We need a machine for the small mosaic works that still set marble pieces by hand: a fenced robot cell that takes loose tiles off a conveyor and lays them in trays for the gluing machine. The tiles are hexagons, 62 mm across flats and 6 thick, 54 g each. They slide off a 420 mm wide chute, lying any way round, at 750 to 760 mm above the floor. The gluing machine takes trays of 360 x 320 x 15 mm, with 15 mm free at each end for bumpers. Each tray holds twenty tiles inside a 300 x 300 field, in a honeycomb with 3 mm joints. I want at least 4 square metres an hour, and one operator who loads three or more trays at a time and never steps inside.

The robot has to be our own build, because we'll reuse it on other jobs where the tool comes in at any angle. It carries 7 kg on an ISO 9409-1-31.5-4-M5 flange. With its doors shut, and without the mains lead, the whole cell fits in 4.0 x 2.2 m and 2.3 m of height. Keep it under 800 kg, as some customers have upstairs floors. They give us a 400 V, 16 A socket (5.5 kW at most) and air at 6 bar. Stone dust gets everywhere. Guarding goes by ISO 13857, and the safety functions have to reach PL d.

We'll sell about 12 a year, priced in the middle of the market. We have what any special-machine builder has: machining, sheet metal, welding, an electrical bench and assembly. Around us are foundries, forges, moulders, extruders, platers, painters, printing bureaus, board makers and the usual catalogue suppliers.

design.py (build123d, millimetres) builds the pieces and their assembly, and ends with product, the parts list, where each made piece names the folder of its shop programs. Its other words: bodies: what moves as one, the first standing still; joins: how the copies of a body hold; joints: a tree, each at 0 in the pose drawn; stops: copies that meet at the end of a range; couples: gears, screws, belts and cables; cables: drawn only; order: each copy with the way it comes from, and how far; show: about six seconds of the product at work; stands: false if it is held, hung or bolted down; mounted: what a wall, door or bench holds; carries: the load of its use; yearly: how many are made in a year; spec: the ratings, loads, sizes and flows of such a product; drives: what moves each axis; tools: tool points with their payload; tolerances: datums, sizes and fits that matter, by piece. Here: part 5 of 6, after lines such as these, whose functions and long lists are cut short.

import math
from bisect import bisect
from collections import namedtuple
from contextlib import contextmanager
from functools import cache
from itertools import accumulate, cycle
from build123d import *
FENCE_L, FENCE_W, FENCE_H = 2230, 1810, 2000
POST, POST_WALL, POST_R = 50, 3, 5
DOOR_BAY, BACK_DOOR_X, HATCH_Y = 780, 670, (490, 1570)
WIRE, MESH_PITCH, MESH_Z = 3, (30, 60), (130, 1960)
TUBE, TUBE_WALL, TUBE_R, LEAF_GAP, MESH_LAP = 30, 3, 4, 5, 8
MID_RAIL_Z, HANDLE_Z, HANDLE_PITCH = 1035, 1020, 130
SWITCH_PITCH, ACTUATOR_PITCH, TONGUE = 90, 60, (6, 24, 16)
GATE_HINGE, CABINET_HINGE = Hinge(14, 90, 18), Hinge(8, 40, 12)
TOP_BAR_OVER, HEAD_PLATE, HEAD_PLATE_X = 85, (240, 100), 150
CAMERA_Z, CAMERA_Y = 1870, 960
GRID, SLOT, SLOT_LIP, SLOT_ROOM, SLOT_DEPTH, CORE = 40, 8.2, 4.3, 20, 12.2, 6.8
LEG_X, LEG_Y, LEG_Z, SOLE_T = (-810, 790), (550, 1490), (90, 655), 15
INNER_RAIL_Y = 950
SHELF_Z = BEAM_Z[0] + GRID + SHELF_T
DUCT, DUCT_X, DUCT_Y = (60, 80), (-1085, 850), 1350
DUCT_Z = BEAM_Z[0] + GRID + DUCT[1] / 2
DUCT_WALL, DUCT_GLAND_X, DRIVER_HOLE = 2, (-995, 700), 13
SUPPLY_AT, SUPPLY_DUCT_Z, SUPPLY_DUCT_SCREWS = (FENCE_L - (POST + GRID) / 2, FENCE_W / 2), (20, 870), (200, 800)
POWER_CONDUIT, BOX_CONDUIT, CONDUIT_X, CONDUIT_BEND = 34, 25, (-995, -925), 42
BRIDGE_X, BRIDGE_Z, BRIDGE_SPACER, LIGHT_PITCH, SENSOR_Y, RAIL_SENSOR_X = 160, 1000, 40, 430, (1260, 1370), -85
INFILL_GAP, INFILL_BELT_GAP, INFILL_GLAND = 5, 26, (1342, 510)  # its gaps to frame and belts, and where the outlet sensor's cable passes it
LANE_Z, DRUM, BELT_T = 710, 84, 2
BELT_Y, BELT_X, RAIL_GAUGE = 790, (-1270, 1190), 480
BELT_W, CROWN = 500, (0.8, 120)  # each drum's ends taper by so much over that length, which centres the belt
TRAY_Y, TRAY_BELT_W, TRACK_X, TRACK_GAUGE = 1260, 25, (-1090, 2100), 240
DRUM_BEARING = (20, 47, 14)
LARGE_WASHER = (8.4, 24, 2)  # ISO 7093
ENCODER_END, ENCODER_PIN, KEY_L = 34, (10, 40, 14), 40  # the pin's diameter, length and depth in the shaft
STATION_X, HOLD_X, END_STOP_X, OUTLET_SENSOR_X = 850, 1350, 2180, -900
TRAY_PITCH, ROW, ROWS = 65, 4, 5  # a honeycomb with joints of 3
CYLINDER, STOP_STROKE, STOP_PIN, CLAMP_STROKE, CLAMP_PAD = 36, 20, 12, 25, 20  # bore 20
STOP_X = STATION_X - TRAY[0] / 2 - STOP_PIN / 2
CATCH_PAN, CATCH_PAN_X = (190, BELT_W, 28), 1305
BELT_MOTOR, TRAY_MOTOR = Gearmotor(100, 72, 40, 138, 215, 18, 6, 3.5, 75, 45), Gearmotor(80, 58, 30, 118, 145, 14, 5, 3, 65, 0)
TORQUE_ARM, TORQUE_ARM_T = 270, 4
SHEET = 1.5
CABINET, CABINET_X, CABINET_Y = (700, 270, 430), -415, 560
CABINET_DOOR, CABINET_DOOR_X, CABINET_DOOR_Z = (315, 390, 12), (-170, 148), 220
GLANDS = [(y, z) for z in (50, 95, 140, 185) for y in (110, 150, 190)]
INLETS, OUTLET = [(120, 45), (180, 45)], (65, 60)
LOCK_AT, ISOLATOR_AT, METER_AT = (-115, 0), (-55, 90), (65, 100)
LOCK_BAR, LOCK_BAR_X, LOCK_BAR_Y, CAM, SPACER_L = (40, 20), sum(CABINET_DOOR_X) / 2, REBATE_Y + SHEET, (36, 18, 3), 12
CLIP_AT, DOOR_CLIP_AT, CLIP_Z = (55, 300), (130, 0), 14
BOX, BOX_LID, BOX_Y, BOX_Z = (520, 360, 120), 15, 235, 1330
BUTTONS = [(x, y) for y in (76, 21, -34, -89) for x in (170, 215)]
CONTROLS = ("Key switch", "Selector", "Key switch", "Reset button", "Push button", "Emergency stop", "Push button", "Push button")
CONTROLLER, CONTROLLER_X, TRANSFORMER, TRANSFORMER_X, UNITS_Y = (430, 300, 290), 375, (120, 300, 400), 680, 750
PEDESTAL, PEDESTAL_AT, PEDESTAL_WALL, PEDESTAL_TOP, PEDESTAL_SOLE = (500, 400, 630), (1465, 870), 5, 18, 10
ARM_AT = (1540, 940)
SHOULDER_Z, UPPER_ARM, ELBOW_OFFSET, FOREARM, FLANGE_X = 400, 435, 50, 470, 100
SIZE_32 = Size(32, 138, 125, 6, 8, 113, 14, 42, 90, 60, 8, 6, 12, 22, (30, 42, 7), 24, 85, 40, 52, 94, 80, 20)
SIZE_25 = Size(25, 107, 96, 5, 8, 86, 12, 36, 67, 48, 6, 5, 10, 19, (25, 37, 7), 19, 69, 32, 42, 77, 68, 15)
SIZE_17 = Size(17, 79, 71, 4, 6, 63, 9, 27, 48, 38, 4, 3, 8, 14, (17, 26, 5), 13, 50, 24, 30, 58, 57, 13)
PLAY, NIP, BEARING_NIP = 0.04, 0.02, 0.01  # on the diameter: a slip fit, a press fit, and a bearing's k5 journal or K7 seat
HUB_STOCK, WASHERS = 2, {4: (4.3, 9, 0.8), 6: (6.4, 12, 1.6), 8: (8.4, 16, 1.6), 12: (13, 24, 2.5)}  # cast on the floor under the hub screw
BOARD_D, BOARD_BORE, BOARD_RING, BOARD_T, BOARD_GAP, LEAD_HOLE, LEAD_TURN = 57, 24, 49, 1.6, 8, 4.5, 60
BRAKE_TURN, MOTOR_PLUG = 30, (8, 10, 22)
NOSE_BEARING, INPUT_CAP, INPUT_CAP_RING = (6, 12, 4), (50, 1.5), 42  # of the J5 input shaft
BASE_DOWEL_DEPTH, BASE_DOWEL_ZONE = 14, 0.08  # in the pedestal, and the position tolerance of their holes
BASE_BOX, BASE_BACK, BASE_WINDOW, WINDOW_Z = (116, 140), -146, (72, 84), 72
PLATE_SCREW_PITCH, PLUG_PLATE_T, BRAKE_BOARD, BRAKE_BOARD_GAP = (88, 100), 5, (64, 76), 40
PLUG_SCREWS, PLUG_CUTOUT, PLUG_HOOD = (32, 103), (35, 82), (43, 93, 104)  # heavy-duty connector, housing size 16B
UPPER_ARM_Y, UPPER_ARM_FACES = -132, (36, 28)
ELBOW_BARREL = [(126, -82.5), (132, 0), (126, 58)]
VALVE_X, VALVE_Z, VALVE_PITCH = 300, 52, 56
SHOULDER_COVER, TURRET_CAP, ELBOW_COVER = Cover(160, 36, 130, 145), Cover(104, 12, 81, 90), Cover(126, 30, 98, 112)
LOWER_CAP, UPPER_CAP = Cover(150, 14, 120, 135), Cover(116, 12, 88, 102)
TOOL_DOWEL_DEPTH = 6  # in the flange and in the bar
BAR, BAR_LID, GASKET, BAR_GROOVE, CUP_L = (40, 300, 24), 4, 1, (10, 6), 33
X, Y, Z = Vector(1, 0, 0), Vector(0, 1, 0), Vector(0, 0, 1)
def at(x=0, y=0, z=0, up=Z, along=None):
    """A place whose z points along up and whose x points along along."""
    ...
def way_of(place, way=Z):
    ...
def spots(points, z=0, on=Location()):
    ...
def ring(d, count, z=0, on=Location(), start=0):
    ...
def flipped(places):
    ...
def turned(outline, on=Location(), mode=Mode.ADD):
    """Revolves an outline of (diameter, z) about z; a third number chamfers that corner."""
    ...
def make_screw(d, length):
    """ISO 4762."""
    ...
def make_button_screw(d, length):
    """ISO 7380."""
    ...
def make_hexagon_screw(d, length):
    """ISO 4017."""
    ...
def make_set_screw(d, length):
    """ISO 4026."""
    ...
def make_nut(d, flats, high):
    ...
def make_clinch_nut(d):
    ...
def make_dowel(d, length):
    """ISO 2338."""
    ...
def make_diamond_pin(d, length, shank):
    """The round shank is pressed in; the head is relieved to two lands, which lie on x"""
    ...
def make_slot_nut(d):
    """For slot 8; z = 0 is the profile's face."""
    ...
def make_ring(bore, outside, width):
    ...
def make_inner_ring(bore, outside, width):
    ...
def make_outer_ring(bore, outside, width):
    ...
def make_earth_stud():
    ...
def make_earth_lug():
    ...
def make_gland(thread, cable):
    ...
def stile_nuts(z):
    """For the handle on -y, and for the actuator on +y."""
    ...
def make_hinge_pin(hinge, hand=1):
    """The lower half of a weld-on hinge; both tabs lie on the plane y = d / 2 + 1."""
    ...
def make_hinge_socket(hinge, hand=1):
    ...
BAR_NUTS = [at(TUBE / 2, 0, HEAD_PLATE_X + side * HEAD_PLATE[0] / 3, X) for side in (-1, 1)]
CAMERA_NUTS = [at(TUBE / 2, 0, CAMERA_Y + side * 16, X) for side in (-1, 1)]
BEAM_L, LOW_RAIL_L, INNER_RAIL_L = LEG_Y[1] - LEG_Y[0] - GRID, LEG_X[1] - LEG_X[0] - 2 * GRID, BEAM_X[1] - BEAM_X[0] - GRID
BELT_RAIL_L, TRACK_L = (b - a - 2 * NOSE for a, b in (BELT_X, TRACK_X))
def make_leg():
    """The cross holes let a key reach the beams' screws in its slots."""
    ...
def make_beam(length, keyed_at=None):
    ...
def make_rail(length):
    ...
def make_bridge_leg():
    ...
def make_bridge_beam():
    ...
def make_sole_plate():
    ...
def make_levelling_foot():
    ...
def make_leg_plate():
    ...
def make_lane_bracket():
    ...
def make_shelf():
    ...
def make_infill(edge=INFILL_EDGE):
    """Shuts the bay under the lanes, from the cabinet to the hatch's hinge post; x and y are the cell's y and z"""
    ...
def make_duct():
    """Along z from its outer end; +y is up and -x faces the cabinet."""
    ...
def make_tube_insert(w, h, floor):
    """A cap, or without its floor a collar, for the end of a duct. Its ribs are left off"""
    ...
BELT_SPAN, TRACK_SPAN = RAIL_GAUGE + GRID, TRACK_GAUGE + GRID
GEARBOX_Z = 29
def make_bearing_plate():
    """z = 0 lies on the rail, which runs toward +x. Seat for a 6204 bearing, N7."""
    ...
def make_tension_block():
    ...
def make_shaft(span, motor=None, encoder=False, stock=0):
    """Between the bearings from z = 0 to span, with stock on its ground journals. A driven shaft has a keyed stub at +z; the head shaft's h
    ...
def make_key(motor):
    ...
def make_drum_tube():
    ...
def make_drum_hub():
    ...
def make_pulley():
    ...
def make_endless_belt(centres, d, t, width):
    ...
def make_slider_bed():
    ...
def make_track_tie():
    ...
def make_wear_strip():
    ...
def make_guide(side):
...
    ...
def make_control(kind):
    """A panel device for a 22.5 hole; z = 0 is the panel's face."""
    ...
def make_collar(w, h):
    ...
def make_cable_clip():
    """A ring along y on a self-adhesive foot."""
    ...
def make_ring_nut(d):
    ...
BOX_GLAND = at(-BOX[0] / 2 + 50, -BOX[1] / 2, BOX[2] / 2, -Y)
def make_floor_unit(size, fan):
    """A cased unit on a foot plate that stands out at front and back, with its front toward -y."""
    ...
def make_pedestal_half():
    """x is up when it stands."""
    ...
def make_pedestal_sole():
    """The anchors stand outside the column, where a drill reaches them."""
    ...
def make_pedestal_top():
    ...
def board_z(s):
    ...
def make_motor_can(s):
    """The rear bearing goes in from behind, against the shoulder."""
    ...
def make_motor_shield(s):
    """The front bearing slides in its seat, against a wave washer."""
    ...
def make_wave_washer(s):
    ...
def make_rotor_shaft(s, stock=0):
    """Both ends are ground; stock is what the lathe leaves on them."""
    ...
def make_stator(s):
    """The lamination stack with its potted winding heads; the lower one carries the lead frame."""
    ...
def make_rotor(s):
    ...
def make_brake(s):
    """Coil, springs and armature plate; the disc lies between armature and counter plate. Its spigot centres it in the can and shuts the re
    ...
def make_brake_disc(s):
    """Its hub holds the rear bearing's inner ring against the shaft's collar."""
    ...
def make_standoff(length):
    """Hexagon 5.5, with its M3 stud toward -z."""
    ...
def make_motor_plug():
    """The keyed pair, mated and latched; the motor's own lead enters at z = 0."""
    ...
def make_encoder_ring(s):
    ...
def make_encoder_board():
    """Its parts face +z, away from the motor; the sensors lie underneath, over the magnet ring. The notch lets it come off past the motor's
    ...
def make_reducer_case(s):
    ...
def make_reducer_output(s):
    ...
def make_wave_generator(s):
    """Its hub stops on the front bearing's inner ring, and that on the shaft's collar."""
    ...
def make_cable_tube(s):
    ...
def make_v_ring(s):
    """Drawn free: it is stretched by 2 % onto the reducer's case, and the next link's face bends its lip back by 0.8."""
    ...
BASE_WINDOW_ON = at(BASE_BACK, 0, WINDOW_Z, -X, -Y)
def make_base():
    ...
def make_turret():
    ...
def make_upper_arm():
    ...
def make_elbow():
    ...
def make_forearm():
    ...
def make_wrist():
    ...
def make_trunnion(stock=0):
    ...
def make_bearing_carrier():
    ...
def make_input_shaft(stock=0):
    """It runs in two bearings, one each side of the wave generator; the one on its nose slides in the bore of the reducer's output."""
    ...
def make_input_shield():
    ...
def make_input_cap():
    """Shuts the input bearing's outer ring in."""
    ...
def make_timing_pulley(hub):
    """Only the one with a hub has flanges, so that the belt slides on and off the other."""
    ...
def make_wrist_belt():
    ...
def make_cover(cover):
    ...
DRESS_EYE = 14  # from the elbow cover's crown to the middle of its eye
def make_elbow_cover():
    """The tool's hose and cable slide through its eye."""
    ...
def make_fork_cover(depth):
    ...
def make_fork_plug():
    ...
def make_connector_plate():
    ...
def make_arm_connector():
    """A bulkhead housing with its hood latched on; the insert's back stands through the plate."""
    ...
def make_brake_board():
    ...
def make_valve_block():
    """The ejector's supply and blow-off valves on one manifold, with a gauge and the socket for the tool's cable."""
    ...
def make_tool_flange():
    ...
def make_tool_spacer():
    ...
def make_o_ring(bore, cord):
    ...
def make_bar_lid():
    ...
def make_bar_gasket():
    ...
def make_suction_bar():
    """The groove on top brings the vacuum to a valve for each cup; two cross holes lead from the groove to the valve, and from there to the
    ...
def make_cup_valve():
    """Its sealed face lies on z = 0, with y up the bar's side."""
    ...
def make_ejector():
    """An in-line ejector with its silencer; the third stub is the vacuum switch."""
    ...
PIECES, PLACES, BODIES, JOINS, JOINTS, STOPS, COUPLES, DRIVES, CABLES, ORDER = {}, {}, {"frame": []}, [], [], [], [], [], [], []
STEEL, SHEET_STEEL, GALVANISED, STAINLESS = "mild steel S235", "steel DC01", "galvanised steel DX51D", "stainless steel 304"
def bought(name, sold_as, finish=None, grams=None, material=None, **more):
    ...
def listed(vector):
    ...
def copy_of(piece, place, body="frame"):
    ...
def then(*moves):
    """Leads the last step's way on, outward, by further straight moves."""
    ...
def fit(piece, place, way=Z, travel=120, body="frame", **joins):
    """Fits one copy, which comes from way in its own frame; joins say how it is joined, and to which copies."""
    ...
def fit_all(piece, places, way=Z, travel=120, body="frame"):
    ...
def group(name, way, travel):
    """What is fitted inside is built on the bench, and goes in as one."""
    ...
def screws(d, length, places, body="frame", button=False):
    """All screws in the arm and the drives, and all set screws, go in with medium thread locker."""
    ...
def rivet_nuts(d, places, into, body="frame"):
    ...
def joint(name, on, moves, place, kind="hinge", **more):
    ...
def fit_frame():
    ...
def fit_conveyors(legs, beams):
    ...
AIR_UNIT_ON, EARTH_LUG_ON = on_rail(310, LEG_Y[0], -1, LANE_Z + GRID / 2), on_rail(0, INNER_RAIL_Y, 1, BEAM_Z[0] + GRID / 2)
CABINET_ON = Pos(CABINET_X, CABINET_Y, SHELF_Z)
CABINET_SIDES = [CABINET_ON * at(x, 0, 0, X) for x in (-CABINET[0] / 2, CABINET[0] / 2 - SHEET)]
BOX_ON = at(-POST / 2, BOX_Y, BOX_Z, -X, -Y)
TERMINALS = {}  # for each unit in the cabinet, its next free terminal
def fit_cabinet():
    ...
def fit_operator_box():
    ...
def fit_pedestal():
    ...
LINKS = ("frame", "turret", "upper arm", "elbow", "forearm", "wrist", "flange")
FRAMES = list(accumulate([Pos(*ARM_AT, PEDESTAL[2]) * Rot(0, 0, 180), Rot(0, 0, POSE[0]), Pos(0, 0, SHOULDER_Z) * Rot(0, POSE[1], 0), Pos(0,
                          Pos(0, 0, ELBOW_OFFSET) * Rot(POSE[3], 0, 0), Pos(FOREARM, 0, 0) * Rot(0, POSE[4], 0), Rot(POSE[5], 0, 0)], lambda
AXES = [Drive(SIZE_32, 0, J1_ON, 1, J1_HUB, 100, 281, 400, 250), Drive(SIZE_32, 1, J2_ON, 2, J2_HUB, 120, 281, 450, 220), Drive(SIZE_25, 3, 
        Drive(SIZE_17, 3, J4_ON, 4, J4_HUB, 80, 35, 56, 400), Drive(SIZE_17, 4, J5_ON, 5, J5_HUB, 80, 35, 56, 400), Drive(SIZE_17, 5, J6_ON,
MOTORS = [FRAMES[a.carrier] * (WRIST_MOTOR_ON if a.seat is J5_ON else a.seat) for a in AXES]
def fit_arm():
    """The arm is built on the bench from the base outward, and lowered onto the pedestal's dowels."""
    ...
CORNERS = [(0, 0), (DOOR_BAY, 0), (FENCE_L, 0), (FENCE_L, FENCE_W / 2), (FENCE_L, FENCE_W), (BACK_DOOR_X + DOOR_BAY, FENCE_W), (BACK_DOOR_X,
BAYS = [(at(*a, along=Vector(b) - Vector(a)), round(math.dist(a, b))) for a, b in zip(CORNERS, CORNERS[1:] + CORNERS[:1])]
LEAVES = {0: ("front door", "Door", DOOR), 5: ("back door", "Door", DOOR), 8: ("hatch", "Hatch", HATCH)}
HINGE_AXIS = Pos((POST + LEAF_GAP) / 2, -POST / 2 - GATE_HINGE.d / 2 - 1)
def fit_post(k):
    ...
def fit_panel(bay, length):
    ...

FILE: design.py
def fit_leaf(k):
    """A welded frame with its mesh, hung on two lift-off hinges; the guard lock keeps it shut until the arm stands still."""
    (bay, length), (body, kind, leaf) = BAYS[k], LEAVES[k]
    x0, y = POST / 2 + LEAF_GAP, (TUBE - POST) / 2
    x1 = x0 + leaf.width
    bought(f"{kind} mesh", f"welded guard mesh 30 x 60 x 3, flat, for a frame of {leaf.width} x {leaf.z1 - leaf.z0}, coated with it", "#2a2c3c paint", round(2.7e-3 * leaf.width * (leaf.z1 - leaf.z0)), STEEL)
    with group(body, Z, FENCE_H):
        hinge_stile = fit(f"{kind} hinge stile", bay * at(x0 + TUBE / 2, y, leaf.z0, Z, -X), body=body)
        rails = [fit(f"{kind} rail", bay * at(x0, y, z, X, side), body=body, weld=hinge_stile) for z, side in ((leaf.z0 + TUBE / 2, -Z), (leaf.z1 - TUBE / 2, Z))]
        if kind == "Door":
            rails.append(fit("Door mid rail", bay * at(x0 + TUBE, y, MID_RAIL_Z, X), body=body, weld=hinge_stile))
        foot = bay * Pos(x1 - TUBE / 2, y, leaf.z0)
        lock_stile = fit(f"{kind} lock stile", foot, X, body=body, weld=rails)
        fit(f"{kind} mesh", bay * Pos(x0 + TUBE - MESH_LAP, y + (TUBE + WIRE) / 2), Y, body=body, weld=rails[:2])
        for z in leaf.hinges:
            fit("Gate hinge socket", bay * HINGE_AXIS * Pos(0, 0, z), -Y, body=body, weld=hinge_stile)
        for face in stile_nuts(HANDLE_Z - leaf.z0):
            rivet_nuts(5, [foot * nut for nut in face], lock_stile, body)
        grip, back = bay * at(x1 - TUBE / 2, -POST / 2, HANDLE_Z, -Y), bay * at(x1 - (TUBE - MESH_LAP) / 2, y + TUBE / 2, HANDLE_Z, Y, -X)
        fit("Handle", grip, body=body)
        screws(5, 20, spots([(0, -HANDLE_PITCH / 2), (0, HANDLE_PITCH / 2)], 8, grip), body)
        actuator = fit("Door actuator", back, body=body)
        screws(5, 20, spots([(0, -ACTUATOR_PITCH / 2), (0, ACTUATOR_PITCH / 2)], 8, back), body)
    seat = bay * at(length, POST / 2, HANDLE_Z, Y, -X)
    switch = fit("Door switch", seat, Z, 40)
    then(FENCE_H * Z)
    screws(6, 25, spots([(0, -SWITCH_PITCH / 2), (0, SWITCH_PITCH / 2)], 12, seat))
    joint(body, "frame", body, bay * HINGE_AXIS * Pos(0, 0, leaf.hinges[0]), range=[-180, 0], lifts_off=True, holds_by="hand")  # shut, it is held by the guard lock's bolt
    STOPS.append({"joint": body, "at": 0, "between": [actuator, switch]})
    if kind == "Door":
        bar = bay * at(0, 0, FENCE_H + TUBE / 2, X, Y)
        with group(f"bar over the {body}", Z, 120):
            rivet_nuts(5, [bar * nut for nut in BAR_NUTS], fit("Top bar", bar))
        fit_all("Bar sleeve", [bay * Pos(x, 0, FENCE_H + TUBE_WALL) for x in (0, length)], Z, 40)
        saddles = [bay * Pos(x, 0, FENCE_H + TUBE + 2) for x in (0, length)]
        fit_all("Bar saddle", flipped(saddles), -Z)
        screws(8, 40, saddles, button=True)
        plate = bay * at(HEAD_PLATE_X, TUBE / 2, FENCE_H + TUBE / 2, Y, -X)
        fit("Head plate", plate)
        screws(5, 12, spots([(side * HEAD_PLATE[0] / 3, 0) for side in (-1, 1)], 2, plate), button=True)


def fit_fence():
    for k in range(len(CORNERS)):
        fit_post(k)
    for k, (bay, length) in enumerate(BAYS):
        fit_leaf(k) if k in LEAVES else fit_panel(bay, length)
    beam = at((POST + TUBE) / 2, 0, CAMERA_Z, Y)
    with group("camera beam", X, 120):
        rivet_nuts(5, [beam * nut for nut in CAMERA_NUTS], fit("Camera beam", beam))
    screws(6, 14, [at(POST / 2 + TUBE_WALL, y, CAMERA_Z, X) for y in HATCH_Y])
    then(60 * X, 300 * Z)
    seat = at(POST / 2 + TUBE, CAMERA_Y, CAMERA_Z, X)
    fit("Camera", seat)
    screws(5, 16, spots([(-16, 0), (16, 0)], 6, seat))
    with group("supply duct", Z, FENCE_H):
        fit("Duct collar", Pos(*SUPPLY_AT, SUPPLY_DUCT_Z[1]), Z, 30, press=fit("Supply duct", Pos(*SUPPLY_AT)))
    screws(6, 14, [at(FENCE_L - POST / 2 - DUCT_WALL, SUPPLY_AT[1], z, -X) for z in SUPPLY_DUCT_SCREWS])
    then(-60 * X, FENCE_H * Z)


# ---------------------------------------------------------------- conduits, cables and hoses
bought("Mains plug", "CEE plug 400 V 16 A, five poles", "#c81e28 plastic", 150)
bought("Air plug", "quick coupling plug 7.2 for hose 8", "brass", 25, "brass C360")
CONDUIT_NAMES = ("Motor conduit", "Mains conduit", "Box conduit")
for name, d in zip(CONDUIT_NAMES, (POWER_CONDUIT, POWER_CONDUIT, BOX_CONDUIT)):
    bought(name, f"corrugated conduit {d}, cut to length", "black plastic", 150, "PA6", flexible=True)
INLET_AT, OUTLET_AT = [p.position for p in spots(INLETS, 0, CABINET_SIDES[0])], spots([OUTLET], SHEET, CABINET_SIDES[1])[0].position
DUCT_MOUTHS, BOX_MOUTH = [Vector(x, DUCT_Y - DUCT[0] / 2 + 2, DUCT_Z) for x in CONDUIT_X], (BOX_ON * BOX_GLAND).position
# The corners of each conduit, from the cabinet outward
CONDUITS = [[INLET_AT[0], INLET_AT[0] - 120 * X, Vector(-985, 690, 150), Vector(-945, 880, 200), DUCT_MOUTHS[0] - 90 * Y, DUCT_MOUTHS[0]],
            [INLET_AT[1], INLET_AT[1] - 170 * X, Vector(-905, 950, 240), DUCT_MOUTHS[1] - 90 * Y, DUCT_MOUTHS[1]],
            [OUTLET_AT, OUTLET_AT + 100 * X, Vector(35, 535, 263), Vector(-45, 535, 290), Vector(-42, 450, 400), Vector(-42, 450, 950), BOX_MOUTH - 90 * Z, BOX_MOUTH]]
PLUG_ON, AIR_PLUG_ON = at(400, 1900, 30, Y), at(250, 1900, 7, Y)
SOCKET_RING, SOCKET_TURNS = 42, (180, 300)  # the encoder boards' sockets, in and out
BRAKE_SOCKETS = [(0, -31), (0, 31), (-26, 0)]  # encoder bus, supply, brakes


def make_conduit(corners, d):
    with BuildPart() as conduit:
        with BuildLine() as path:
            FilletPolyline(*(p - corners[0] for p in corners), radius=CONDUIT_BEND)
        with BuildSketch(Plane((0, 0, 0), z_dir=corners[1] - corners[0])):
            Circle((d + NIP) / 2)
            Circle(d / 2 - 1.5, mode=Mode.SUBTRACT)
        sweep(path=path.wire())
    return conduit.part


def make_mains_plug():
    with BuildPart() as plug:
        turned([(0, 0), (26, 0), (34, 24), (52, 40), (60, 90), (60, 96), (54, 96), (54, 132), (50, 132), (50, 98), (0, 98)])
    return plug.part


def make_air_plug():
    with BuildPart() as plug:
        turned([(5, 0), (14, 0, 1), (14, 22, 1), (9, 22), (9, 28), (12, 30), (12, 34), (9, 36), (9, 44, 0.5), (5, 44)])
    return plug.part


def via(*points, on=Location(), body="frame"):
    return [(body, (on * Pos(Vector(p))).position) for p in points]


def in_link(k, *points):
    return via(*points, on=FRAMES[k], body=LINKS[k])


def cable(d, points, finish="black rubber", bend=None):
    """Runs straight from point to point; each corner is rounded, to 3.1 d unless bend is given."""
    ways = [(b - a).normalized() for (_, a), (_, b) in zip(points, points[1:])]
    through = [(*points[0], ways[0])]
    for (body, corner), before, after in zip(points[1:], ways, ways[1:]):
        reach = min((bend or 3.1 * d) * math.tan(math.radians(before.get_angle(after)) / 2), (corner - through[-1][1]).length - 0.1)
        through += [(body, corner - before * reach, before), (body, corner + after * reach, after)] if reach > 0.5 else [(body, corner, after)]
    CABLES.append({"d": d, "finish": finish, "through": [[body, listed(p), listed(way)] for body, p, way in [*through, (*points[-1], ways[-1])]]})


def lane(points, shift):
    """The same way, moved aside by shift at its start: one cable of a bundle."""
    ways, shift = [(b - a).normalized() for (_, a), (_, b) in zip(points, points[1:])], Vector(shift)
    out = [(points[0][0], points[0][1] + shift)]
    for (body, corner), before, after in zip(points[1:], ways, ways[1:] + ways[-1:]):
        shift -= before * (shift.dot(after) / (1 + before.dot(after)))
        out.append((body, corner + shift))
        shift -= after * shift.dot(after)
    return out


def from_terminal(unit):
    """From a free terminal of the unit forward, to where the wires cross in front of the gear."""
    end = next(TERMINALS[unit]).position
    return via(end, (end.X, CABINET_Y + 85, end.Z))


def from_gland(k, unit="PLC-1", shift=(0, 0)):
    """Out of the cabinet through gland k; several thin cables share a gland with a pierced insert."""
    y, z = (a + b for a, b in zip(GLANDS[k], shift))
    return from_terminal(unit) + via((85, z, -170), (y, z, -55), (y, z, 65 + 12 * (k // 3)), on=CABINET_SIDES[1])


def wire_cabinet():
    for d, finish, pairs in ((5, "black rubber", [("Breaker-1", "Power supply-1"), ("Breaker-1", "Contactor-1"), ("Contactor-1", "Contactor-2"), ("Contactor-2", "Drive breaker-1"),
                                                  ("Drive breaker-1", "Inverter-1"), ("Drive breaker-1", "Inverter-2")]),
                             (4, "#2450b8 plastic", [*(("Power supply-1", unit) for unit in ("PLC-1", "Safety relay-1", "Ethernet switch-1", "Vision controller-1")),
                                                     ("Ethernet switch-1", "PLC-1"), ("Vision controller-1", "Ethernet switch-1"), ("Safety relay-1", "PLC-1"),
                                                     ("Safety relay-1", "Contactor-1"), ("Safety relay-1", "Contactor-2"), ("PLC-1", "Inverter-1"), ("PLC-1", "Inverter-2")])):
        for a, b in pairs:
            cable(d, from_terminal(a) + from_terminal(b)[::-1], finish)
    # The door's cables hang in a loop between two clips
    body, door = "cabinet right door", CABINET_ON * at(CABINET_DOOR_X[1], 0, CABINET_DOOR_Z, -Y)
    loop = via((0, -70, CLIP_Z), (0, 100, CLIP_Z), on=PLACES["Cable clip"][0]) + via((0, 50, CLIP_Z), (0, -40, CLIP_Z), on=PLACES["Cable clip"][1], body=body)
    for d, unit, (x, y), shift in ((5, "Terminal block-1", (ISOLATOR_AT[0], ISOLATOR_AT[1] - 5), (-2.6, -1.5)), (5, "Breaker-1", (ISOLATOR_AT[0], ISOLATOR_AT[1] + 5), (2.6, -1.5)), (3, "PLC-1", METER_AT, (0, 3.2))):
        cable(d, from_terminal(unit) + lane(loop, shift) + via((x, y, -80), (x, y, -42), on=door, body=body))


def wire_earth():
    """From the earth terminals to the cabinet and each of its doors, and from the cabinet's outer stud to frame, fence and pedestal."""
    green, (inner, outer, left, right, pedestal, post) = "#8fb81e plastic", PLACES["Earth stud"]
    onto = lambda stud, body="frame": via((0, 0, 50), (0, 0, 16), on=stud, body=body)
    cable(4, from_terminal("Terminal block-1") + onto(inner), green)
    for stud, hand, x in ((left, "left", -190), (right, "right", 170)):
        cable(4, from_terminal("Terminal block-1") + via((x, 85, 25), on=CABINET_ON) + onto(stud, f"cabinet {hand} door"), green)
    for way in (via((75, 975, 235)) + via((75, 0, 5), (30, 0, 5), on=EARTH_LUG_ON), via((75, 520, 240)) + onto(post), via((100, 985, 230), (1100, 985, 230)) + onto(pedestal)):
        cable(4, onto(outer)[::-1] + way, green)


def wire_conduits():
    for name, corners, gland in zip(CONDUIT_NAMES, CONDUITS, ("Inlet gland-1", "Inlet gland-2", "Conduit gland-1")):
        JOINS.append([copy_of(name, Pos(corners[0])), gland, "press"])
        ORDER.append({"put": [f"{name}-1"], "in_place": "threaded"})
    JOINS.append(["Box conduit-1", "Conduit gland-2", "press"])
    inside = lambda k, unit, reach: from_terminal(unit) + via(Vector(CONDUITS[k][0].X + 3 * reach, CABINET_Y + 80, CONDUITS[k][0].Z), CONDUITS[k][0] + reach * X, *CONDUITS[k][1:-1])
    box = PLACES["Tray gearmotor"][0] * Pos(-TRAY_MOTOR.box / 2 - 28, TRAY_MOTOR.centres, TRAY_MOTOR.width / 2 + TRAY_MOTOR.motor / 2 + 14)
    cable(9, inside(0, "Inverter-2", 60) + via((DUCT_GLAND_X[0], 1450, DUCT_Z), (-860, 1450, DUCT_Z), (-860, 1450, 560), box.position + 200 * X, box.position), bend=CONDUIT_BEND)
    fit("Mains plug", PLUG_ON)
    cable(12, inside(1, "Terminal block-1", 65) + via((CONDUIT_X[1], DUCT_Y, DUCT_Z), *((DUCT_GLAND_X[1], y, z) for y, z in ((DUCT_Y - 21, DUCT_Z), (1570, DUCT_Z), (1620, 7))), (400, 1620, 7))
          + via((0, 0, -90), (0, 0, 0), on=PLUG_ON), bend=CONDUIT_BEND)
    back = BOX[2] + BOX_LID - 48
    riser = via(OUTLET_AT - 70 * X, *CONDUITS[2][1:-1]) + via((-210, -120, 60), on=BOX_ON)
    for unit, side, finish in (("Power supply-1", -1, "black rubber"), ("Ethernet switch-1", 1, "#2f9a78 plastic")):
        cable(5, from_terminal(unit) + lane(riser, 2.55 * side * Z) + via((-160 + 15 * side, -30, 20), (-160 + 15 * side, -30, back), on=BOX_ON), finish, CONDUIT_BEND)
    for k, (piece, (x, y)) in enumerate(zip(CONTROLS, BUTTONS)):
        unit, finish = ("PLC-1", "#2450b8 plastic") if piece in ("Selector", "Push button") else ("Safety relay-1", "#e8c81e plastic")
        for n, lead in enumerate((y + 3, y - 3), 2 * k):  # out and back; for the emergency stop and the key switches each lead is a pair, one core a channel
            cable(2, from_terminal(unit) + lane(riser, (6.6 * Z).rotate(Axis.X, 22.5 * n)) + via((100, -80 - 2.5 * n, 20), (x, lead, 20), (x, lead, back + 6), on=BOX_ON), finish, CONDUIT_BEND)

def wire_cell():
    grey, blue, place = "#8d9194 plastic", "#2f7fe0 plastic", lambda piece, k=0: PLACES[piece][k]
    back = UNITS_Y + CONTROLLER[1] / 2
    cable(10, from_gland(2, "Breaker-1") + via((60, 950, 253), (660, 950, 253), (660, back, 253)))
    cable(10, via((700, back, 330), (700, 945, 330), (540, 945, 330), (540, back, 330)))
    for d, k, unit, finish in ((8, 1, "Safety relay-1", grey), (6, 5, "Ethernet switch-1", "#2f9a78 plastic")):
        cable(d, from_gland(k, unit)[:-1] + via((CONTROLLER_X - CONTROLLER[0] / 2, CABINET_Y + GLANDS[k][0], SHELF_Z + GLANDS[k][1])), finish)
    cable(16, via((450, back, 300), (450, 990, 300), (1000, 990, 300), (1120, 1150, 9), (1900, 1150, 9), (1900, ARM_AT[1], 300)) + via((0, 0, 215), (0, 0, PLUG_PLATE_T + PLUG_HOOD[2] + 24), on=FRAMES[0] * BASE_WINDOW_ON))
    box = place("Belt gearmotor") * Pos(-BELT_MOTOR.box / 2 - 100, BELT_MOTOR.centres + 38, BELT_MOTOR.width / 2 + BELT_MOTOR.motor / 2 + 14)
    cable(9, from_gland(0, "Inverter-1") + via((130, 500, 225), (760, 480, 270), (1040, 420, 560)) + via((0, 70, 0), (0, 0, 0), on=box))
    below = (place("Belt encoder") * Pos(0, 0, ENCODER_END / 2)).position - 29 * Z
    cable(6, via((560, UNITS_Y - CONTROLLER[1] / 2, 320), (560, 500, 320), (880, 480, 340), below - 160 * Z, below), grey)
    cable(6, from_gland(3, "Power supply-1") + via((125, 510, 400)) + via((LIGHT_PITCH / 2 + 65, -10, 18), (LIGHT_PITCH / 2 - 15, -10, 18), on=place("Light bar")), grey)
    for k, x in enumerate((85, 78)):
        below = place("Sensor", k) * Pos(0, 14, 18)
        cable(4, from_gland(8, shift=(5 * k - 2.5, 2.5)) + via((x, *INFILL_GLAND), (below.position.X, *INFILL_GLAND), below.position), grey)
        cable(4, from_gland(8, shift=(5 * k - 2.5, -2.5)) + via((x, 1470, 340), (x, 1470, 975), (x, SENSOR_Y[k], 975)) + via((0, 45, 26), on=place("Sensor", k + 2)), grey)
    cable(6, from_gland(9) + via((20, 560, 620), (-70, 520, 640)) + via((0, 38, 60), (0, 38, 26), on=place("Sensor", 4)), grey)
    cable(6, from_gland(6, "Vision controller-1") + via((75, 495, 420), (75, 495, 1920)) + via((0, 50, 30), (0, 0, 30), on=place("Camera")), "#2f9a78 plastic")
    floors = ([(110, 500, 240), (110, 450, 3), (750, 90, 3)], [(100, 1100, 240), (100, 1100, 3), (700, 1700, 3)], [(60, 505, 420)])
    for k, (shift, floor) in enumerate(zip(((-2.8, -1.6), (2.8, -1.6), (0, 3.2)), floors)):
        cable(5, from_gland(4, "Safety relay-1", shift) + via(*floor) + via((30, -150, 13), (30, -71.5, 13), on=place("Door switch", k)), grey)
    for unit, side, finish in (("PLC-1", -1, grey), ("Safety relay-1", 1, "#e8c81e plastic")):
        cable(5, from_gland(7, unit, (0, 2.8 * side)) + via((140, 490, 500 + 4 * side), (450, 490, 560 + 4 * side)) + via((135 - 4 * side, -8 * side, 26), (90, -8 * side, 26), on=AIR_UNIT_ON), finish)
    fit("Air plug", AIR_PLUG_ON)
    cable(8, via((-90, 0, 38), (-118, 0, 38), on=AIR_UNIT_ON) + via((150, 455, 600), (80, 460, 220), (90, 470, 7), (250, 1700, 7), AIR_PLUG_ON.position), "#c81e28 plastic")
    cylinders = ((place("Stop cylinder"), STOP_STROKE, [(120, 1080, 520), (STOP_X, 1080, 520)]), (place("Clamp cylinder"), CLAMP_STROKE, [(120, 1080, 526), (700, 1570, 526)]),
                 (place("Clamp cylinder", 1), CLAMP_STROKE, [(120, 1080, 514), (700, 1585, 514), (HOLD_X, 1585, 514)]))
    for k, ((cylinder, stroke, reach), shift) in enumerate(zip(cylinders, ((-2.5, -1.5), (2.5, -1.5), (0, 3)))):
        cable(4, from_gland(11, shift=shift) + via(*reach) + via((0, 0, -70), (0, 0, -15), on=cylinder), grey)
        for n, along in enumerate((stroke + 4, -8)):  # to the rod's side, and to the piston's back
            outlet, port, low = (AIR_UNIT_ON * Pos(AIR_VALVES[k], -22, 18 + 16 * n)).position, (cylinder * Pos(-CYLINDER / 2, 0, along)).position, 612 - 24 * k - 12 * n
            rise, run = port.X - 85 - 45 * (k > 0) + 25 * n, port.Y if k < 2 else LEG_Y[1] + GRID + 10 * n
            cable(6, via(outlet, (outlet.X, outlet.Y, low), (outlet.X, run, low), (rise, run, low), (rise, port.Y, port.Z), port), blue)
    # The tool's air and valve cable rise in the supply duct, hang in a loop that is long enough for every pose, and slide through the eye on the elbow
    dress = via((1000, 470, 5), (2100, 470, 5), (2100, SUPPLY_AT[1], 5), (*SUPPLY_AT, 14), (*SUPPLY_AT, 1010), (2080, 880, 1080), (1935, 800, 760), (1635, 680, 1110), (1420, 720, 1330), (1545, 760, 1465))
    dress += in_link(3, *((x, ELBOW_BARREL[-1][1] + ELBOW_COVER.depth + DRESS_EYE, 0) for x in (-80, 70))) + in_link(4, (160, 95, VALVE_Z + 19))
    cable(8, via((TOOL_AIR, -22, 26), (TOOL_AIR, -80, 26), on=AIR_UNIT_ON) + via((290, 465, 560), (500, 480, 200), (620, 474, 5)) + lane(dress, 4 * Y) + in_link(4, (215, 34, VALVE_Z + 19), (VALVE_X - 33, 34, VALVE_Z + 19)))
    cable(6, from_gland(10) + via((150, 505, 230), (600, 450, 5)) + lane(dress, -4 * Y) + in_link(4, (215, 50, VALVE_Z + 19), (VALVE_X - 21, 50, VALVE_Z + 19)))
    for k, (y, finish, loop) in enumerate(((-42, blue, (1300, 600)), (-12, "black plastic", (1090, 520)), (34, "black plastic", (1020, 520)))):
        start = in_link(4, (VALVE_X + 33, y, VALVE_Z + 19), (VALVE_X + 100 - 15 * k, y, VALVE_Z + 19), (VALVE_X + 100 - 15 * k, 125, VALVE_Z))
        cable(6, start + via((*loop, 1240), (*loop, 1140), body="forearm") + via((90 - 15 * k, 0, 58 - 22 * k), (22, 0, 58 - 22 * k), on=place("Ejector"), body="flange"), finish, 32)
    for k in range(ROW):  # the second black line is the cable to the vacuum switch, where it splits for the cup valves
        start = via((-11, 0, 8 + 4 * k), (-42 - 4 * k, 0, 8 + 4 * k), (-42 - 4 * k, 10, -85), on=place("Ejector"), body="flange")
        cable(3, start + via((0, BAR[2] / 2, 65), (0, BAR[2] / 2, 40), on=place("Cup valve", k), body="flange"))


def wire_arm():
    """One bundle runs through the hollow shafts of J1 to J4; a cable for motor and brake (4 x 0.5 and 2 x 0.14 square mm, ETFE) leaves it at each joint and ends in that motor's plug,
    and the encoder bus runs from board to board."""
    trunk = (in_link(0, (BASE_BACK + 10 - PLUG_PLATE_T, 0, WINDOW_Z), (-120, 0, WINDOW_Z), (-120, 0, 18), (-60, 0, 18), (0, 0, 55)) + in_link(1, (0, 0, 275), (0, 38, 325), (0, 58, SHOULDER_Z))
             + in_link(2, (0, UPPER_ARM_Y - 2, 0), (0, UPPER_ARM_Y - 2, UPPER_ARM)) + in_link(3, (0, 56, 0), (34, 46, 4), (72, 0, ELBOW_OFFSET)) + in_link(4, (250, 0, 0)))
    aside = lambda y, z: lane(trunk, way_of(FRAMES[0], Vector(0, y, z)))
    orange, green = "#e8801e plastic", "#2f9a78 plastic"

    def behind(k, d, turn, z, high):
        spot = ring(d, 1, 0, MOTORS[k], turn)[0]
        return via((0, 0, board_z(AXES[k].size) - high), (0, 0, z), on=spot, body=LINKS[AXES[k].carrier])

    lead = lambda k, high: behind(k, BOARD_RING, LEAD_TURN, -2 - AXES[k].size.stack, high)
    plug = lambda k, *heights: via(*((0, 0, z) for z in heights), on=PLACES["Motor plug"][k], body=LINKS[min(AXES[k].carrier, 4)])
    socket = lambda k, way, high=20: behind(k, SOCKET_RING, SOCKET_TURNS[way], board_z(AXES[k].size) - BOARD_T, high)
    trunnion = lambda z: in_link(4, (FOREARM - 40, 72, z), (FOREARM + 11, 72, z)) + in_link(5, (-6.5, 34, z), (-15, 25, z))
    for k, (shift, leaves, more, room) in enumerate((((0, -6.6), 4, [], 16), ((-2.5, 5.4), 7, [], 20), ((2.5, 5.4), 11, [], 20), ((-4.6, -2.8), 12, [], 16), ((2.3, 1.4), 14, in_link(4, (300, 29, 10)), 18),
                                                     ((-2.3, 1.4), 14, in_link(4, (322, 25, 0)), 33))):
        cable(4, aside(*shift)[:leaves] + more + plug(k, MOTOR_PLUG[2] + room, MOTOR_PLUG[2]), orange)
        cable(4, lead(k, BOARD_T + 1) if k < 5 else plug(k, 0, -15) + trunnion(2.3) + lead(k, 19), orange)
    bus = aside(0, -2.6)
    board = [via((*p, BOARD_T), (*p, 26), on=PLACES["Brake board"][0]) for p in BRAKE_SOCKETS]
    for d, start, to, finish in ((3, bus, board[1], green), (4, aside(4.6, -2.8), board[2], orange)):
        cable(d, start[:3] + via(to[1][1] - Z * (to[1][1] - start[2][1]).Z) + to[::-1], finish)
    for points in (board[0] + socket(0, 0, 30), socket(0, 1, 38)[::-1] + bus[4:7] + socket(1, 0), socket(1, 1, 29)[::-1] + bus[7:11] + socket(2, 0, 26), socket(2, 1)[::-1] + bus[11:12] + socket(3, 0, 25),
                   socket(3, 1, 34)[::-1] + bus[12:] + in_link(4, (295, 23, -5)) + socket(4, 0), socket(4, 1)[::-1] + in_link(4, (345, 48, -8), (335, 72, -2.3)) + trunnion(-2.3) + socket(5, 0, 17)):
        cable(3, points, green)


LEGS, TOP_BEAMS = fit_frame()
fit_cabinet()
fit_pedestal()
fit_conveyors(LEGS, TOP_BEAMS)
fit_arm()
fit("Catch pan", Pos(CATCH_PAN_X, BELT_Y, PEDESTAL[2]), Y, 1000, rests="Pedestal top-1")  # for the tiles that were missed; it slides out under the tray lane
fit_fence()
fit_operator_box()
wire_conduits()
wire_cabinet()
wire_earth()
wire_cell()
wire_arm()


def placed(piece, part):
    return [place * part for place in PLACES[piece]]


if __name__ == "__main__":
    assembly = Compound(children=[
        *placed("Leg", make_leg()),  # Leg
        *placed("Sole plate", make_sole_plate()),  # Sole plate
        *placed("Screw M8x20", make_screw(8, 20)),  # Screw M8x20
        *placed("Levelling foot", make_levelling_foot()),  # Levelling foot
        *placed("Nut M12", make_nut(12, 18, 10.8)),  # Nut M12
        *placed("Inner rail", make_beam(INNER_RAIL_L)),  # Inner rail
        *placed("Button screw M8x20", make_button_screw(8, 20)),  # Button screw M8x20
        *placed("Low beam", make_beam(BEAM_L, INNER_RAIL_Y - LEG_Y[0] - GRID / 2)),  # Low beam
        *placed("Low rail", make_beam(LOW_RAIL_L)),  # Low rail
        *placed("Shelf", make_shelf()),  # Shelf
        *placed("Clinch nut M5", make_clinch_nut(5)),  # Clinch nut M5
        *placed("Clinch nut M6", make_clinch_nut(6)),  # Clinch nut M6
        *placed("Slot nut M6", make_slot_nut(6)),  # Slot nut M6
        *placed("Button screw M6x14", make_button_screw(6, 14)),  # Button screw M6x14
        *placed("Earth lug", make_earth_lug()),  # Earth lug
        *placed("Button screw M6x12", make_button_screw(6, 12)),  # Button screw M6x12
        *placed("Infill", make_infill()),  # Infill
        *placed("Duct", make_duct()),  # Duct
        *placed("Cable gland", make_gland(20, 13)),  # Cable gland
        *placed("Ring nut M20", make_ring_nut(20)),  # Ring nut M20
        *placed("Duct cap", make_tube_insert(*DUCT, 3)),  # Duct cap
        *placed("Beam", make_beam(BEAM_L)),  # Beam
        *placed("Cabinet shell", make_cabinet_shell()),  # Cabinet shell
        *placed("Cabinet left side", make_cabinet_side((INLET_HOLE, INLETS))),  # Cabinet left side
        *placed("Cabinet right side", make_cabinet_side((GLAND_HOLE, GLANDS), (OUTLET_HOLE, [OUTLET]))),  # Cabinet right side
        *placed("Cabinet front", make_cabinet_front()),  # Cabinet front
        *placed("Cabinet rebate", make_cabinet_rebate()),  # Cabinet rebate
        *placed("Cabinet seal", make_cabinet_seal()),  # Cabinet seal
        *placed("Earth stud", make_earth_stud()),  # Earth stud
        *placed("Cable clip", make_cable_clip()),  # Cable clip
        *placed("Inlet gland", make_gland(40, POWER_CONDUIT)),  # Inlet gland
        *placed("Ring nut M40", make_ring_nut(40)),  # Ring nut M40
        *placed("Conduit gland", make_gland(32, BOX_CONDUIT)),  # Conduit gland
        *placed("Ring nut M32", make_ring_nut(32)),  # Ring nut M32
        *placed("Plate spacer", make_ring(5.5, 10, SPACER_L)),  # Plate spacer
        *placed("Gear plate", make_gear_plate()),  # Gear plate
        *placed("DIN rail", make_din_rail()),  # DIN rail
        *placed("Button screw M5x8", make_button_screw(5, 8)),  # Button screw M5x8
        *placed("Breaker", make_gear("Breaker")),  # Breaker
        *placed("Power supply", make_gear("Power supply")),  # Power supply
        *placed("PLC", make_gear("PLC")),  # PLC
        *placed("Safety relay", make_gear("Safety relay")),  # Safety relay
        *placed("Ethernet switch", make_gear("Ethernet switch")),  # Ethernet switch
        *placed("Vision controller", make_gear("Vision controller")),  # Vision controller
        *placed("Contactor", make_gear("Contactor")),  # Contactor
        *placed("Drive breaker", make_gear("Drive breaker")),  # Drive breaker
        *placed("Inverter", make_gear("Inverter")),  # Inverter
        *placed("Terminal block", make_gear("Terminal block")),  # Terminal block
        *placed("Button screw M5x20", make_button_screw(5, 20)),  # Button screw M5x20
        *placed("Lock bar", make_lock_bar()),  # Lock bar
        *placed("Cabinet left door", make_cabinet_door()),  # Cabinet left door
        *placed("Left hinge pin", make_hinge_pin(CABINET_HINGE)),  # Left hinge pin
        *placed("Left hinge socket", make_hinge_socket(CABINET_HINGE)),  # Left hinge socket
        *placed("Door lip", make_door_lip()),  # Door lip
        *placed("Lip seal", make_lip_seal()),  # Lip seal
        *placed("Cabinet right door", make_cabinet_door([LOCK_AT, ISOLATOR_AT, METER_AT])),  # Cabinet right door
        *placed("Right hinge pin", make_hinge_pin(CABINET_HINGE, -1)),  # Right hinge pin
        *placed("Right hinge socket", make_hinge_socket(CABINET_HINGE, -1)),  # Right hinge socket
        *placed("Isolator", make_control("isolator")),  # Isolator
        *placed("Isolator plate", make_collar(56, 56)),  # Isolator plate
        *placed("Ring nut M22", make_ring_nut(22)),  # Ring nut M22
        *placed("Hour meter", make_control("meter")),  # Hour meter
        *placed("Lock case", make_lock_case()),  # Lock case
        *placed("Lock barrel", make_lock_barrel()),  # Lock barrel
        *placed("Lock cam", make_lock_cam()),  # Lock cam
        *placed("Robot controller", make_floor_unit(CONTROLLER, True)),  # Robot controller
        *placed("Screw M6x12", make_screw(6, 12)),  # Screw M6x12
        *placed("Transformer", make_floor_unit(TRANSFORMER, False)),  # Transformer
        *placed("Pedestal sole", make_pedestal_sole()),  # Pedestal sole
        *placed("Pedestal half", make_pedestal_half()),  # Pedestal half
        *placed("Pedestal top", make_pedestal_top()),  # Pedestal top
        *placed("Hexagon screw M12x25", make_hexagon_screw(12, 25)),  # Hexagon screw M12x25
        *placed("Dowel 8x24", make_dowel(8, 24)),  # Dowel 8x24
        *placed("Diamond dowel 8x24", make_diamond_pin(8, 24, BASE_DOWEL_DEPTH)),  # Diamond dowel 8x24
        *placed("Belt rail", make_rail(BELT_RAIL_L)),  # Belt rail
        *placed("Slider bed", make_slider_bed()),  # Slider bed
        *placed("Tail shaft", make_shaft(BELT_SPAN)),  # Tail shaft
        *placed("Drum hub", make_drum_hub()),  # Drum hub
        *placed("Drum tube", make_drum_tube()),  # Drum tube
        *placed("Head shaft", make_shaft(BELT_SPAN, BELT_MOTOR, encoder=True)),  # Head shaft
        *placed("Bearing plate", make_bearing_plate()),  # Bearing plate
        *placed("Drum bearing inner", make_inner_ring(*DRUM_BEARING)),  # Drum bearing inner
        *placed("Drum bearing outer", make_outer_ring(*DRUM_BEARING)),  # Drum bearing outer
        *placed("Slot nut M8", make_slot_nut(8)),  # Slot nut M8
        *placed("Large washer M8", make_ring(*LARGE_WASHER)),  # Large washer M8
        *placed("Hexagon screw M8x30", make_hexagon_screw(8, 30)),  # Hexagon screw M8x30
        *placed("Piece belt", make_endless_belt(BELT_X[1] - BELT_X[0], DRUM, BELT_T, BELT_W)),  # Piece belt
        *placed("Belt key", make_key(BELT_MOTOR)),  # Belt key
        *placed("Arm spacer", make_ring(9, 18, GEARBOX_Z - TORQUE_ARM_T)),  # Arm spacer
        *placed("Belt gearmotor", make_gearmotor(BELT_MOTOR)),  # Belt gearmotor
        *placed("Belt gear output", make_gear_output(BELT_MOTOR)),  # Belt gear output
        *placed("Torque arm", make_torque_arm()),  # Torque arm
        *placed("Screw M8x40", make_screw(8, 40)),  # Screw M8x40
        *placed("Dowel 10x40", make_dowel(*ENCODER_PIN[:2])),  # Dowel 10x40
        *placed("Belt encoder", make_belt_encoder()),  # Belt encoder
        *placed("Encoder hub", make_encoder_hub()),  # Encoder hub
        *placed("Set screw M4x5", make_set_screw(4, 5)),  # Set screw M4x5
        *placed("Return axle", make_return_axle()),  # Return axle
        *placed("Return roller", make_return_roller()),  # Return roller
        *placed("Return bracket", make_return_bracket()),  # Return bracket
        *placed("Tension block", make_tension_block()),  # Tension block
        *placed("Button screw M8x30", make_button_screw(8, 30)),  # Button screw M8x30
        *placed("Screw M8x35", make_screw(8, 35)),  # Screw M8x35
        *placed("Guide holder", make_guide_holder()),  # Guide holder
        *placed("Button screw M6x30", make_button_screw(6, 30)),  # Button screw M6x30
        *placed("Near guide", make_guide(0)),  # Near guide
        *placed("Guide pin", make_guide_pin()),  # Guide pin
        *placed("Star knob", make_star_knob()),  # Star knob
        *placed("Far guide", make_guide(1)),  # Far guide
        *placed("Lane bracket", make_lane_bracket()),  # Lane bracket
        *placed("Button screw M8x16", make_button_screw(8, 16)),  # Button screw M8x16
        *placed("Leg plate", make_leg_plate()),  # Leg plate
        *placed("Track", make_rail(TRACK_L)),  # Track
        *placed("Wear strip", make_wear_strip()),  # Wear strip
        *placed("Set screw M6x10", make_set_screw(6, 10)),  # Set screw M6x10
        *placed("Stop cylinder", make_cylinder_case(STOP_STROKE)),  # Stop cylinder
        *placed("Stop rod", make_cylinder_rod(STOP_STROKE, STOP_PIN)),  # Stop rod
        *placed("Slot nut M4", make_slot_nut(4)),  # Slot nut M4
        *placed("Screw M4x35", make_screw(4, 35)),  # Screw M4x35
        *placed("Track tie", make_track_tie()),  # Track tie
        *placed("Sensor", make_sensor()),  # Sensor
        *placed("Button screw M6x20", make_button_screw(6, 20)),  # Button screw M6x20
        *placed("Tray drive shaft", make_shaft(TRACK_SPAN, TRAY_MOTOR)),  # Tray drive shaft
        *placed("Pulley", make_pulley()),  # Pulley
        *placed("Tray idler shaft", make_shaft(TRACK_SPAN)),  # Tray idler shaft
        *placed("Tray belt", make_endless_belt(TRACK_X[1] - TRACK_X[0], DRUM, BELT_T, TRAY_BELT_W)),  # Tray belt
        *placed("Nip guard", make_nip_guard()),  # Nip guard
        *placed("End stop", make_end_stop()),  # End stop
        *placed("Button screw M6x16", make_button_screw(6, 16)),  # Button screw M6x16
        *placed("Tray key", make_key(TRAY_MOTOR)),  # Tray key
        *placed("Tray gearmotor", make_gearmotor(TRAY_MOTOR)),  # Tray gearmotor
        *placed("Tray gear output", make_gear_output(TRAY_MOTOR)),  # Tray gear output
        *placed("Roller bracket", make_roller_bracket()),  # Roller bracket
        *placed("Roller stud", make_roller_stud()),  # Roller stud
        *placed("Side roller", make_side_roller()),  # Side roller
        *placed("Nut M8", make_nut(8, 13, 6.8)),  # Nut M8
        *placed("Clamp bracket", make_clamp_bracket()),  # Clamp bracket
        *placed("Clamp cylinder", make_cylinder_case(CLAMP_STROKE)),  # Clamp cylinder
        *placed("Clamp rod", make_cylinder_rod(CLAMP_STROKE, CLAMP_PAD)),  # Clamp rod
        *placed("Screw M4x30", make_screw(4, 30)),  # Screw M4x30
        *placed("Bridge leg", make_bridge_leg()),  # Bridge leg
        *placed("Screw M8x50", make_screw(8, 50)),  # Screw M8x50
        *placed("Bridge spacer", make_ring(9, 18, BRIDGE_SPACER)),  # Bridge spacer
        *placed("Screw M8x90", make_screw(8, 90)),  # Screw M8x90
        *placed("Bridge beam", make_bridge_beam()),  # Bridge beam
        *placed("Light bar", make_light_bar()),  # Light bar
        *placed("Air unit", make_air_unit()),  # Air unit
        *placed("Tray", make_tray()),  # Tray
        *placed("Tray buffer", make_tray_buffer()),  # Tray buffer
        *placed("Tile", make_tile()),  # Tile
        *placed("Base", make_base()),  # Base
        *placed("Motor can 32", make_motor_can(SIZE_32)),  # Motor can 32
        *placed("Stator 32", make_stator(SIZE_32)),  # Stator 32
        *placed("Rotor shaft 32", make_rotor_shaft(SIZE_32)),  # Rotor shaft 32
        *placed("Rotor 32", make_rotor(SIZE_32)),  # Rotor 32
        *placed("Bearing 6806 inner", make_inner_ring(*SIZE_32.bearing)),  # Bearing 6806 inner
        *placed("Bearing 6806 outer", make_outer_ring(*SIZE_32.bearing)),  # Bearing 6806 outer
        *placed("Wave washer 32", make_wave_washer(SIZE_32)),  # Wave washer 32
        *placed("Motor shield 32", make_motor_shield(SIZE_32)),  # Motor shield 32
        *placed("Brake 32", make_brake(SIZE_32)),  # Brake 32
        *placed("Brake disc 32", make_brake_disc(SIZE_32)),  # Brake disc 32
        *placed("Screw M3x25", make_screw(3, 25)),  # Screw M3x25
        *placed("Encoder ring 32", make_encoder_ring(SIZE_32)),  # Encoder ring 32
        *placed("Board spacer", make_standoff(BOARD_GAP)),  # Board spacer
        *placed("Encoder board", make_encoder_board()),  # Encoder board
        *placed("Screw M3x6", make_screw(3, 6)),  # Screw M3x6
        *placed("Motor plug", make_motor_plug()),  # Motor plug
        *placed("Reducer case 32", make_reducer_case(SIZE_32)),  # Reducer case 32
        *placed("Reducer output 32", make_reducer_output(SIZE_32)),  # Reducer output 32
        *placed("Wave generator 32", make_wave_generator(SIZE_32)),  # Wave generator 32
        *placed("Dowel 6x12", make_diamond_pin(6, 12, 6)),  # Dowel 6x12
        *placed("Cable tube 32", make_cable_tube(SIZE_32)),  # Cable tube 32
        *placed("Screw M6x35", make_screw(6, 35)),  # Screw M6x35
        *placed("V-ring 32", make_v_ring(SIZE_32)),  # V-ring 32
        *placed("Connector plate", make_connector_plate()),  # Connector plate
        *placed("Arm connector", make_arm_connector()),  # Arm connector
        *placed("Screw M4x8", make_screw(4, 8)),  # Screw M4x8
        *placed("Board post", make_standoff(BRAKE_BOARD_GAP)),  # Board post
        *placed("Brake board", make_brake_board()),  # Brake board
        *placed("Screw M4x10", make_screw(4, 10)),  # Screw M4x10
        *placed("Turret", make_turret()),  # Turret
        *placed("Washer M8", make_ring(*WASHERS[8])),  # Washer M8
        *placed("Screw M8x25", make_screw(8, 25)),  # Screw M8x25
        *placed("Upper arm", make_upper_arm()),  # Upper arm
        *placed("Elbow", make_elbow()),  # Elbow
        *placed("Motor can 25", make_motor_can(SIZE_25)),  # Motor can 25
        *placed("Stator 25", make_stator(SIZE_25)),  # Stator 25
        *placed("Rotor shaft 25", make_rotor_shaft(SIZE_25)),  # Rotor shaft 25
        *placed("Rotor 25", make_rotor(SIZE_25)),  # Rotor 25
        *placed("Bearing 6805 inner", make_inner_ring(*SIZE_25.bearing)),  # Bearing 6805 inner
        *placed("Bearing 6805 outer", make_outer_ring(*SIZE_25.bearing)),  # Bearing 6805 outer
        *placed("Wave washer 25", make_wave_washer(SIZE_25)),  # Wave washer 25
        *placed("Motor shield 25", make_motor_shield(SIZE_25)),  # Motor shield 25
        *placed("Brake 25", make_brake(SIZE_25)),  # Brake 25
        *placed("Brake disc 25", make_brake_disc(SIZE_25)),  # Brake disc 25
        *placed("Screw M3x20", make_screw(3, 20)),  # Screw M3x20
        *placed("Encoder ring 25", make_encoder_ring(SIZE_25)),  # Encoder ring 25
        *placed("Reducer case 25", make_reducer_case(SIZE_25)),  # Reducer case 25
        *placed("Reducer output 25", make_reducer_output(SIZE_25)),  # Reducer output 25
        *placed("Wave generator 25", make_wave_generator(SIZE_25)),  # Wave generator 25
        *placed("Dowel 5x10", make_diamond_pin(5, 10, 5)),  # Dowel 5x10
        *placed("Cable tube 25", make_cable_tube(SIZE_25)),  # Cable tube 25
        *placed("Screw M5x30", make_screw(5, 30)),  # Screw M5x30
        *placed("V-ring 25", make_v_ring(SIZE_25)),  # V-ring 25
        *placed("Motor can 17", make_motor_can(SIZE_17)),  # Motor can 17
        *placed("Stator 17", make_stator(SIZE_17)),  # Stator 17
        *placed("Rotor shaft 17", make_rotor_shaft(SIZE_17)),  # Rotor shaft 17
        *placed("Rotor 17", make_rotor(SIZE_17)),  # Rotor 17
        *placed("Bearing 6803 inner", make_inner_ring(*SIZE_17.bearing)),  # Bearing 6803 inner
        *placed("Bearing 6803 outer", make_outer_ring(*SIZE_17.bearing)),  # Bearing 6803 outer
        *placed("Wave washer 17", make_wave_washer(SIZE_17)),  # Wave washer 17
        *placed("Motor shield 17", make_motor_shield(SIZE_17)),  # Motor shield 17
        *placed("Brake 17", make_brake(SIZE_17)),  # Brake 17
        *placed("Brake disc 17", make_brake_disc(SIZE_17)),  # Brake disc 17
        *placed("Encoder ring 17", make_encoder_ring(SIZE_17)),  # Encoder ring 17
        *placed("Reducer case 17", make_reducer_case(SIZE_17)),  # Reducer case 17
        *placed("Reducer output 17", make_reducer_output(SIZE_17)),  # Reducer output 17
        *placed("Wave generator 17", make_wave_generator(SIZE_17)),  # Wave generator 17
        *placed("Dowel 3x6", make_diamond_pin(3, 6, 3)),  # Dowel 3x6
        *placed("Cable tube 17", make_cable_tube(SIZE_17)),  # Cable tube 17
        *placed("Screw M4x25", make_screw(4, 25)),  # Screw M4x25
        *placed("V-ring 17", make_v_ring(SIZE_17)),  # V-ring 17
        *placed("Washer M6", make_ring(*WASHERS[6])),  # Washer M6
        *placed("Screw M6x20", make_screw(6, 20)),  # Screw M6x20
        *placed("Forearm", make_forearm()),  # Forearm
        *placed("Washer M4", make_ring(*WASHERS[4])),  # Washer M4
        *placed("Screw M4x16", make_screw(4, 16)),  # Screw M4x16
        *placed("Fork plug", make_fork_plug()),  # Fork plug
        *placed("Motor pulley", make_timing_pulley(7)),  # Motor pulley
        *placed("Wrist", make_wrist()),  # Wrist

        *placed("Input shaft", make_input_shaft()),  # Input shaft
        *placed("Input shield", make_input_shield()),  # Input shield
        *placed("Input cap", make_input_cap()),  # Input cap
        *placed("Screw M3x8", make_screw(3, 8)),  # Screw M3x8
        *placed("Bearing MR126 inner", make_inner_ring(*NOSE_BEARING)),  # Bearing MR126 inner
        *placed("Bearing MR126 outer", make_outer_ring(*NOSE_BEARING)),  # Bearing MR126 outer
        *placed("Wrist pulley", make_timing_pulley(0)),  # Wrist pulley
        *placed("Screw M4x22", make_screw(4, 22)),  # Screw M4x22
        *placed("Screw M4x12", make_screw(4, 12)),  # Screw M4x12
        *placed("Wrist belt", make_wrist_belt()),  # Wrist belt
        *placed("Trunnion", make_trunnion()),  # Trunnion
        *placed("Screw M3x10", make_screw(3, 10)),  # Screw M3x10
        *placed("Bearing carrier", make_bearing_carrier()),  # Bearing carrier
        *placed("Shoulder cover", make_cover(SHOULDER_COVER)),  # Shoulder cover
        *placed("Turret cap", make_cover(TURRET_CAP)),  # Turret cap
        *placed("Lower cap", make_cover(LOWER_CAP)),  # Lower cap
        *placed("Upper cap", make_cover(UPPER_CAP)),  # Upper cap
        *placed("Elbow cover", make_elbow_cover()),  # Elbow cover
        *placed("Belt cover", make_fork_cover(36)),  # Belt cover
        *placed("Cable cover", make_fork_cover(24)),  # Cable cover
        *placed("Valve block", make_valve_block()),  # Valve block
        *placed("Screw M5x14", make_screw(5, 14)),  # Screw M5x14
        *placed("Tool flange", make_tool_flange()),  # Tool flange
        *placed("Screw M4x14", make_screw(4, 14)),  # Screw M4x14
        *placed("Dowel 5x12", make_diamond_pin(5, 12, TOOL_DOWEL_DEPTH)),  # Dowel 5x12
        *placed("Tool spacer", make_tool_spacer()),  # Tool spacer
        *placed("Ejector", make_ejector()),  # Ejector
        *placed("O-ring", make_o_ring(10, 1.5)),  # O-ring
        *placed("Suction bar", make_suction_bar()),  # Suction bar
        *placed("Bar gasket", make_bar_gasket()),  # Bar gasket
        *placed("Bar lid", make_bar_lid()),  # Bar lid
        *placed("Button screw M4x12", make_button_screw(4, 12)),  # Button screw M4x12
        *placed("Dowel 4x16", make_dowel(4, 16)),  # Dowel 4x16
        *placed("Diamond dowel 4x16", make_diamond_pin(4, 16, TOOL_DOWEL_DEPTH)),  # Diamond dowel 4x16
        *placed("Cup valve", make_cup_valve()),  # Cup valve
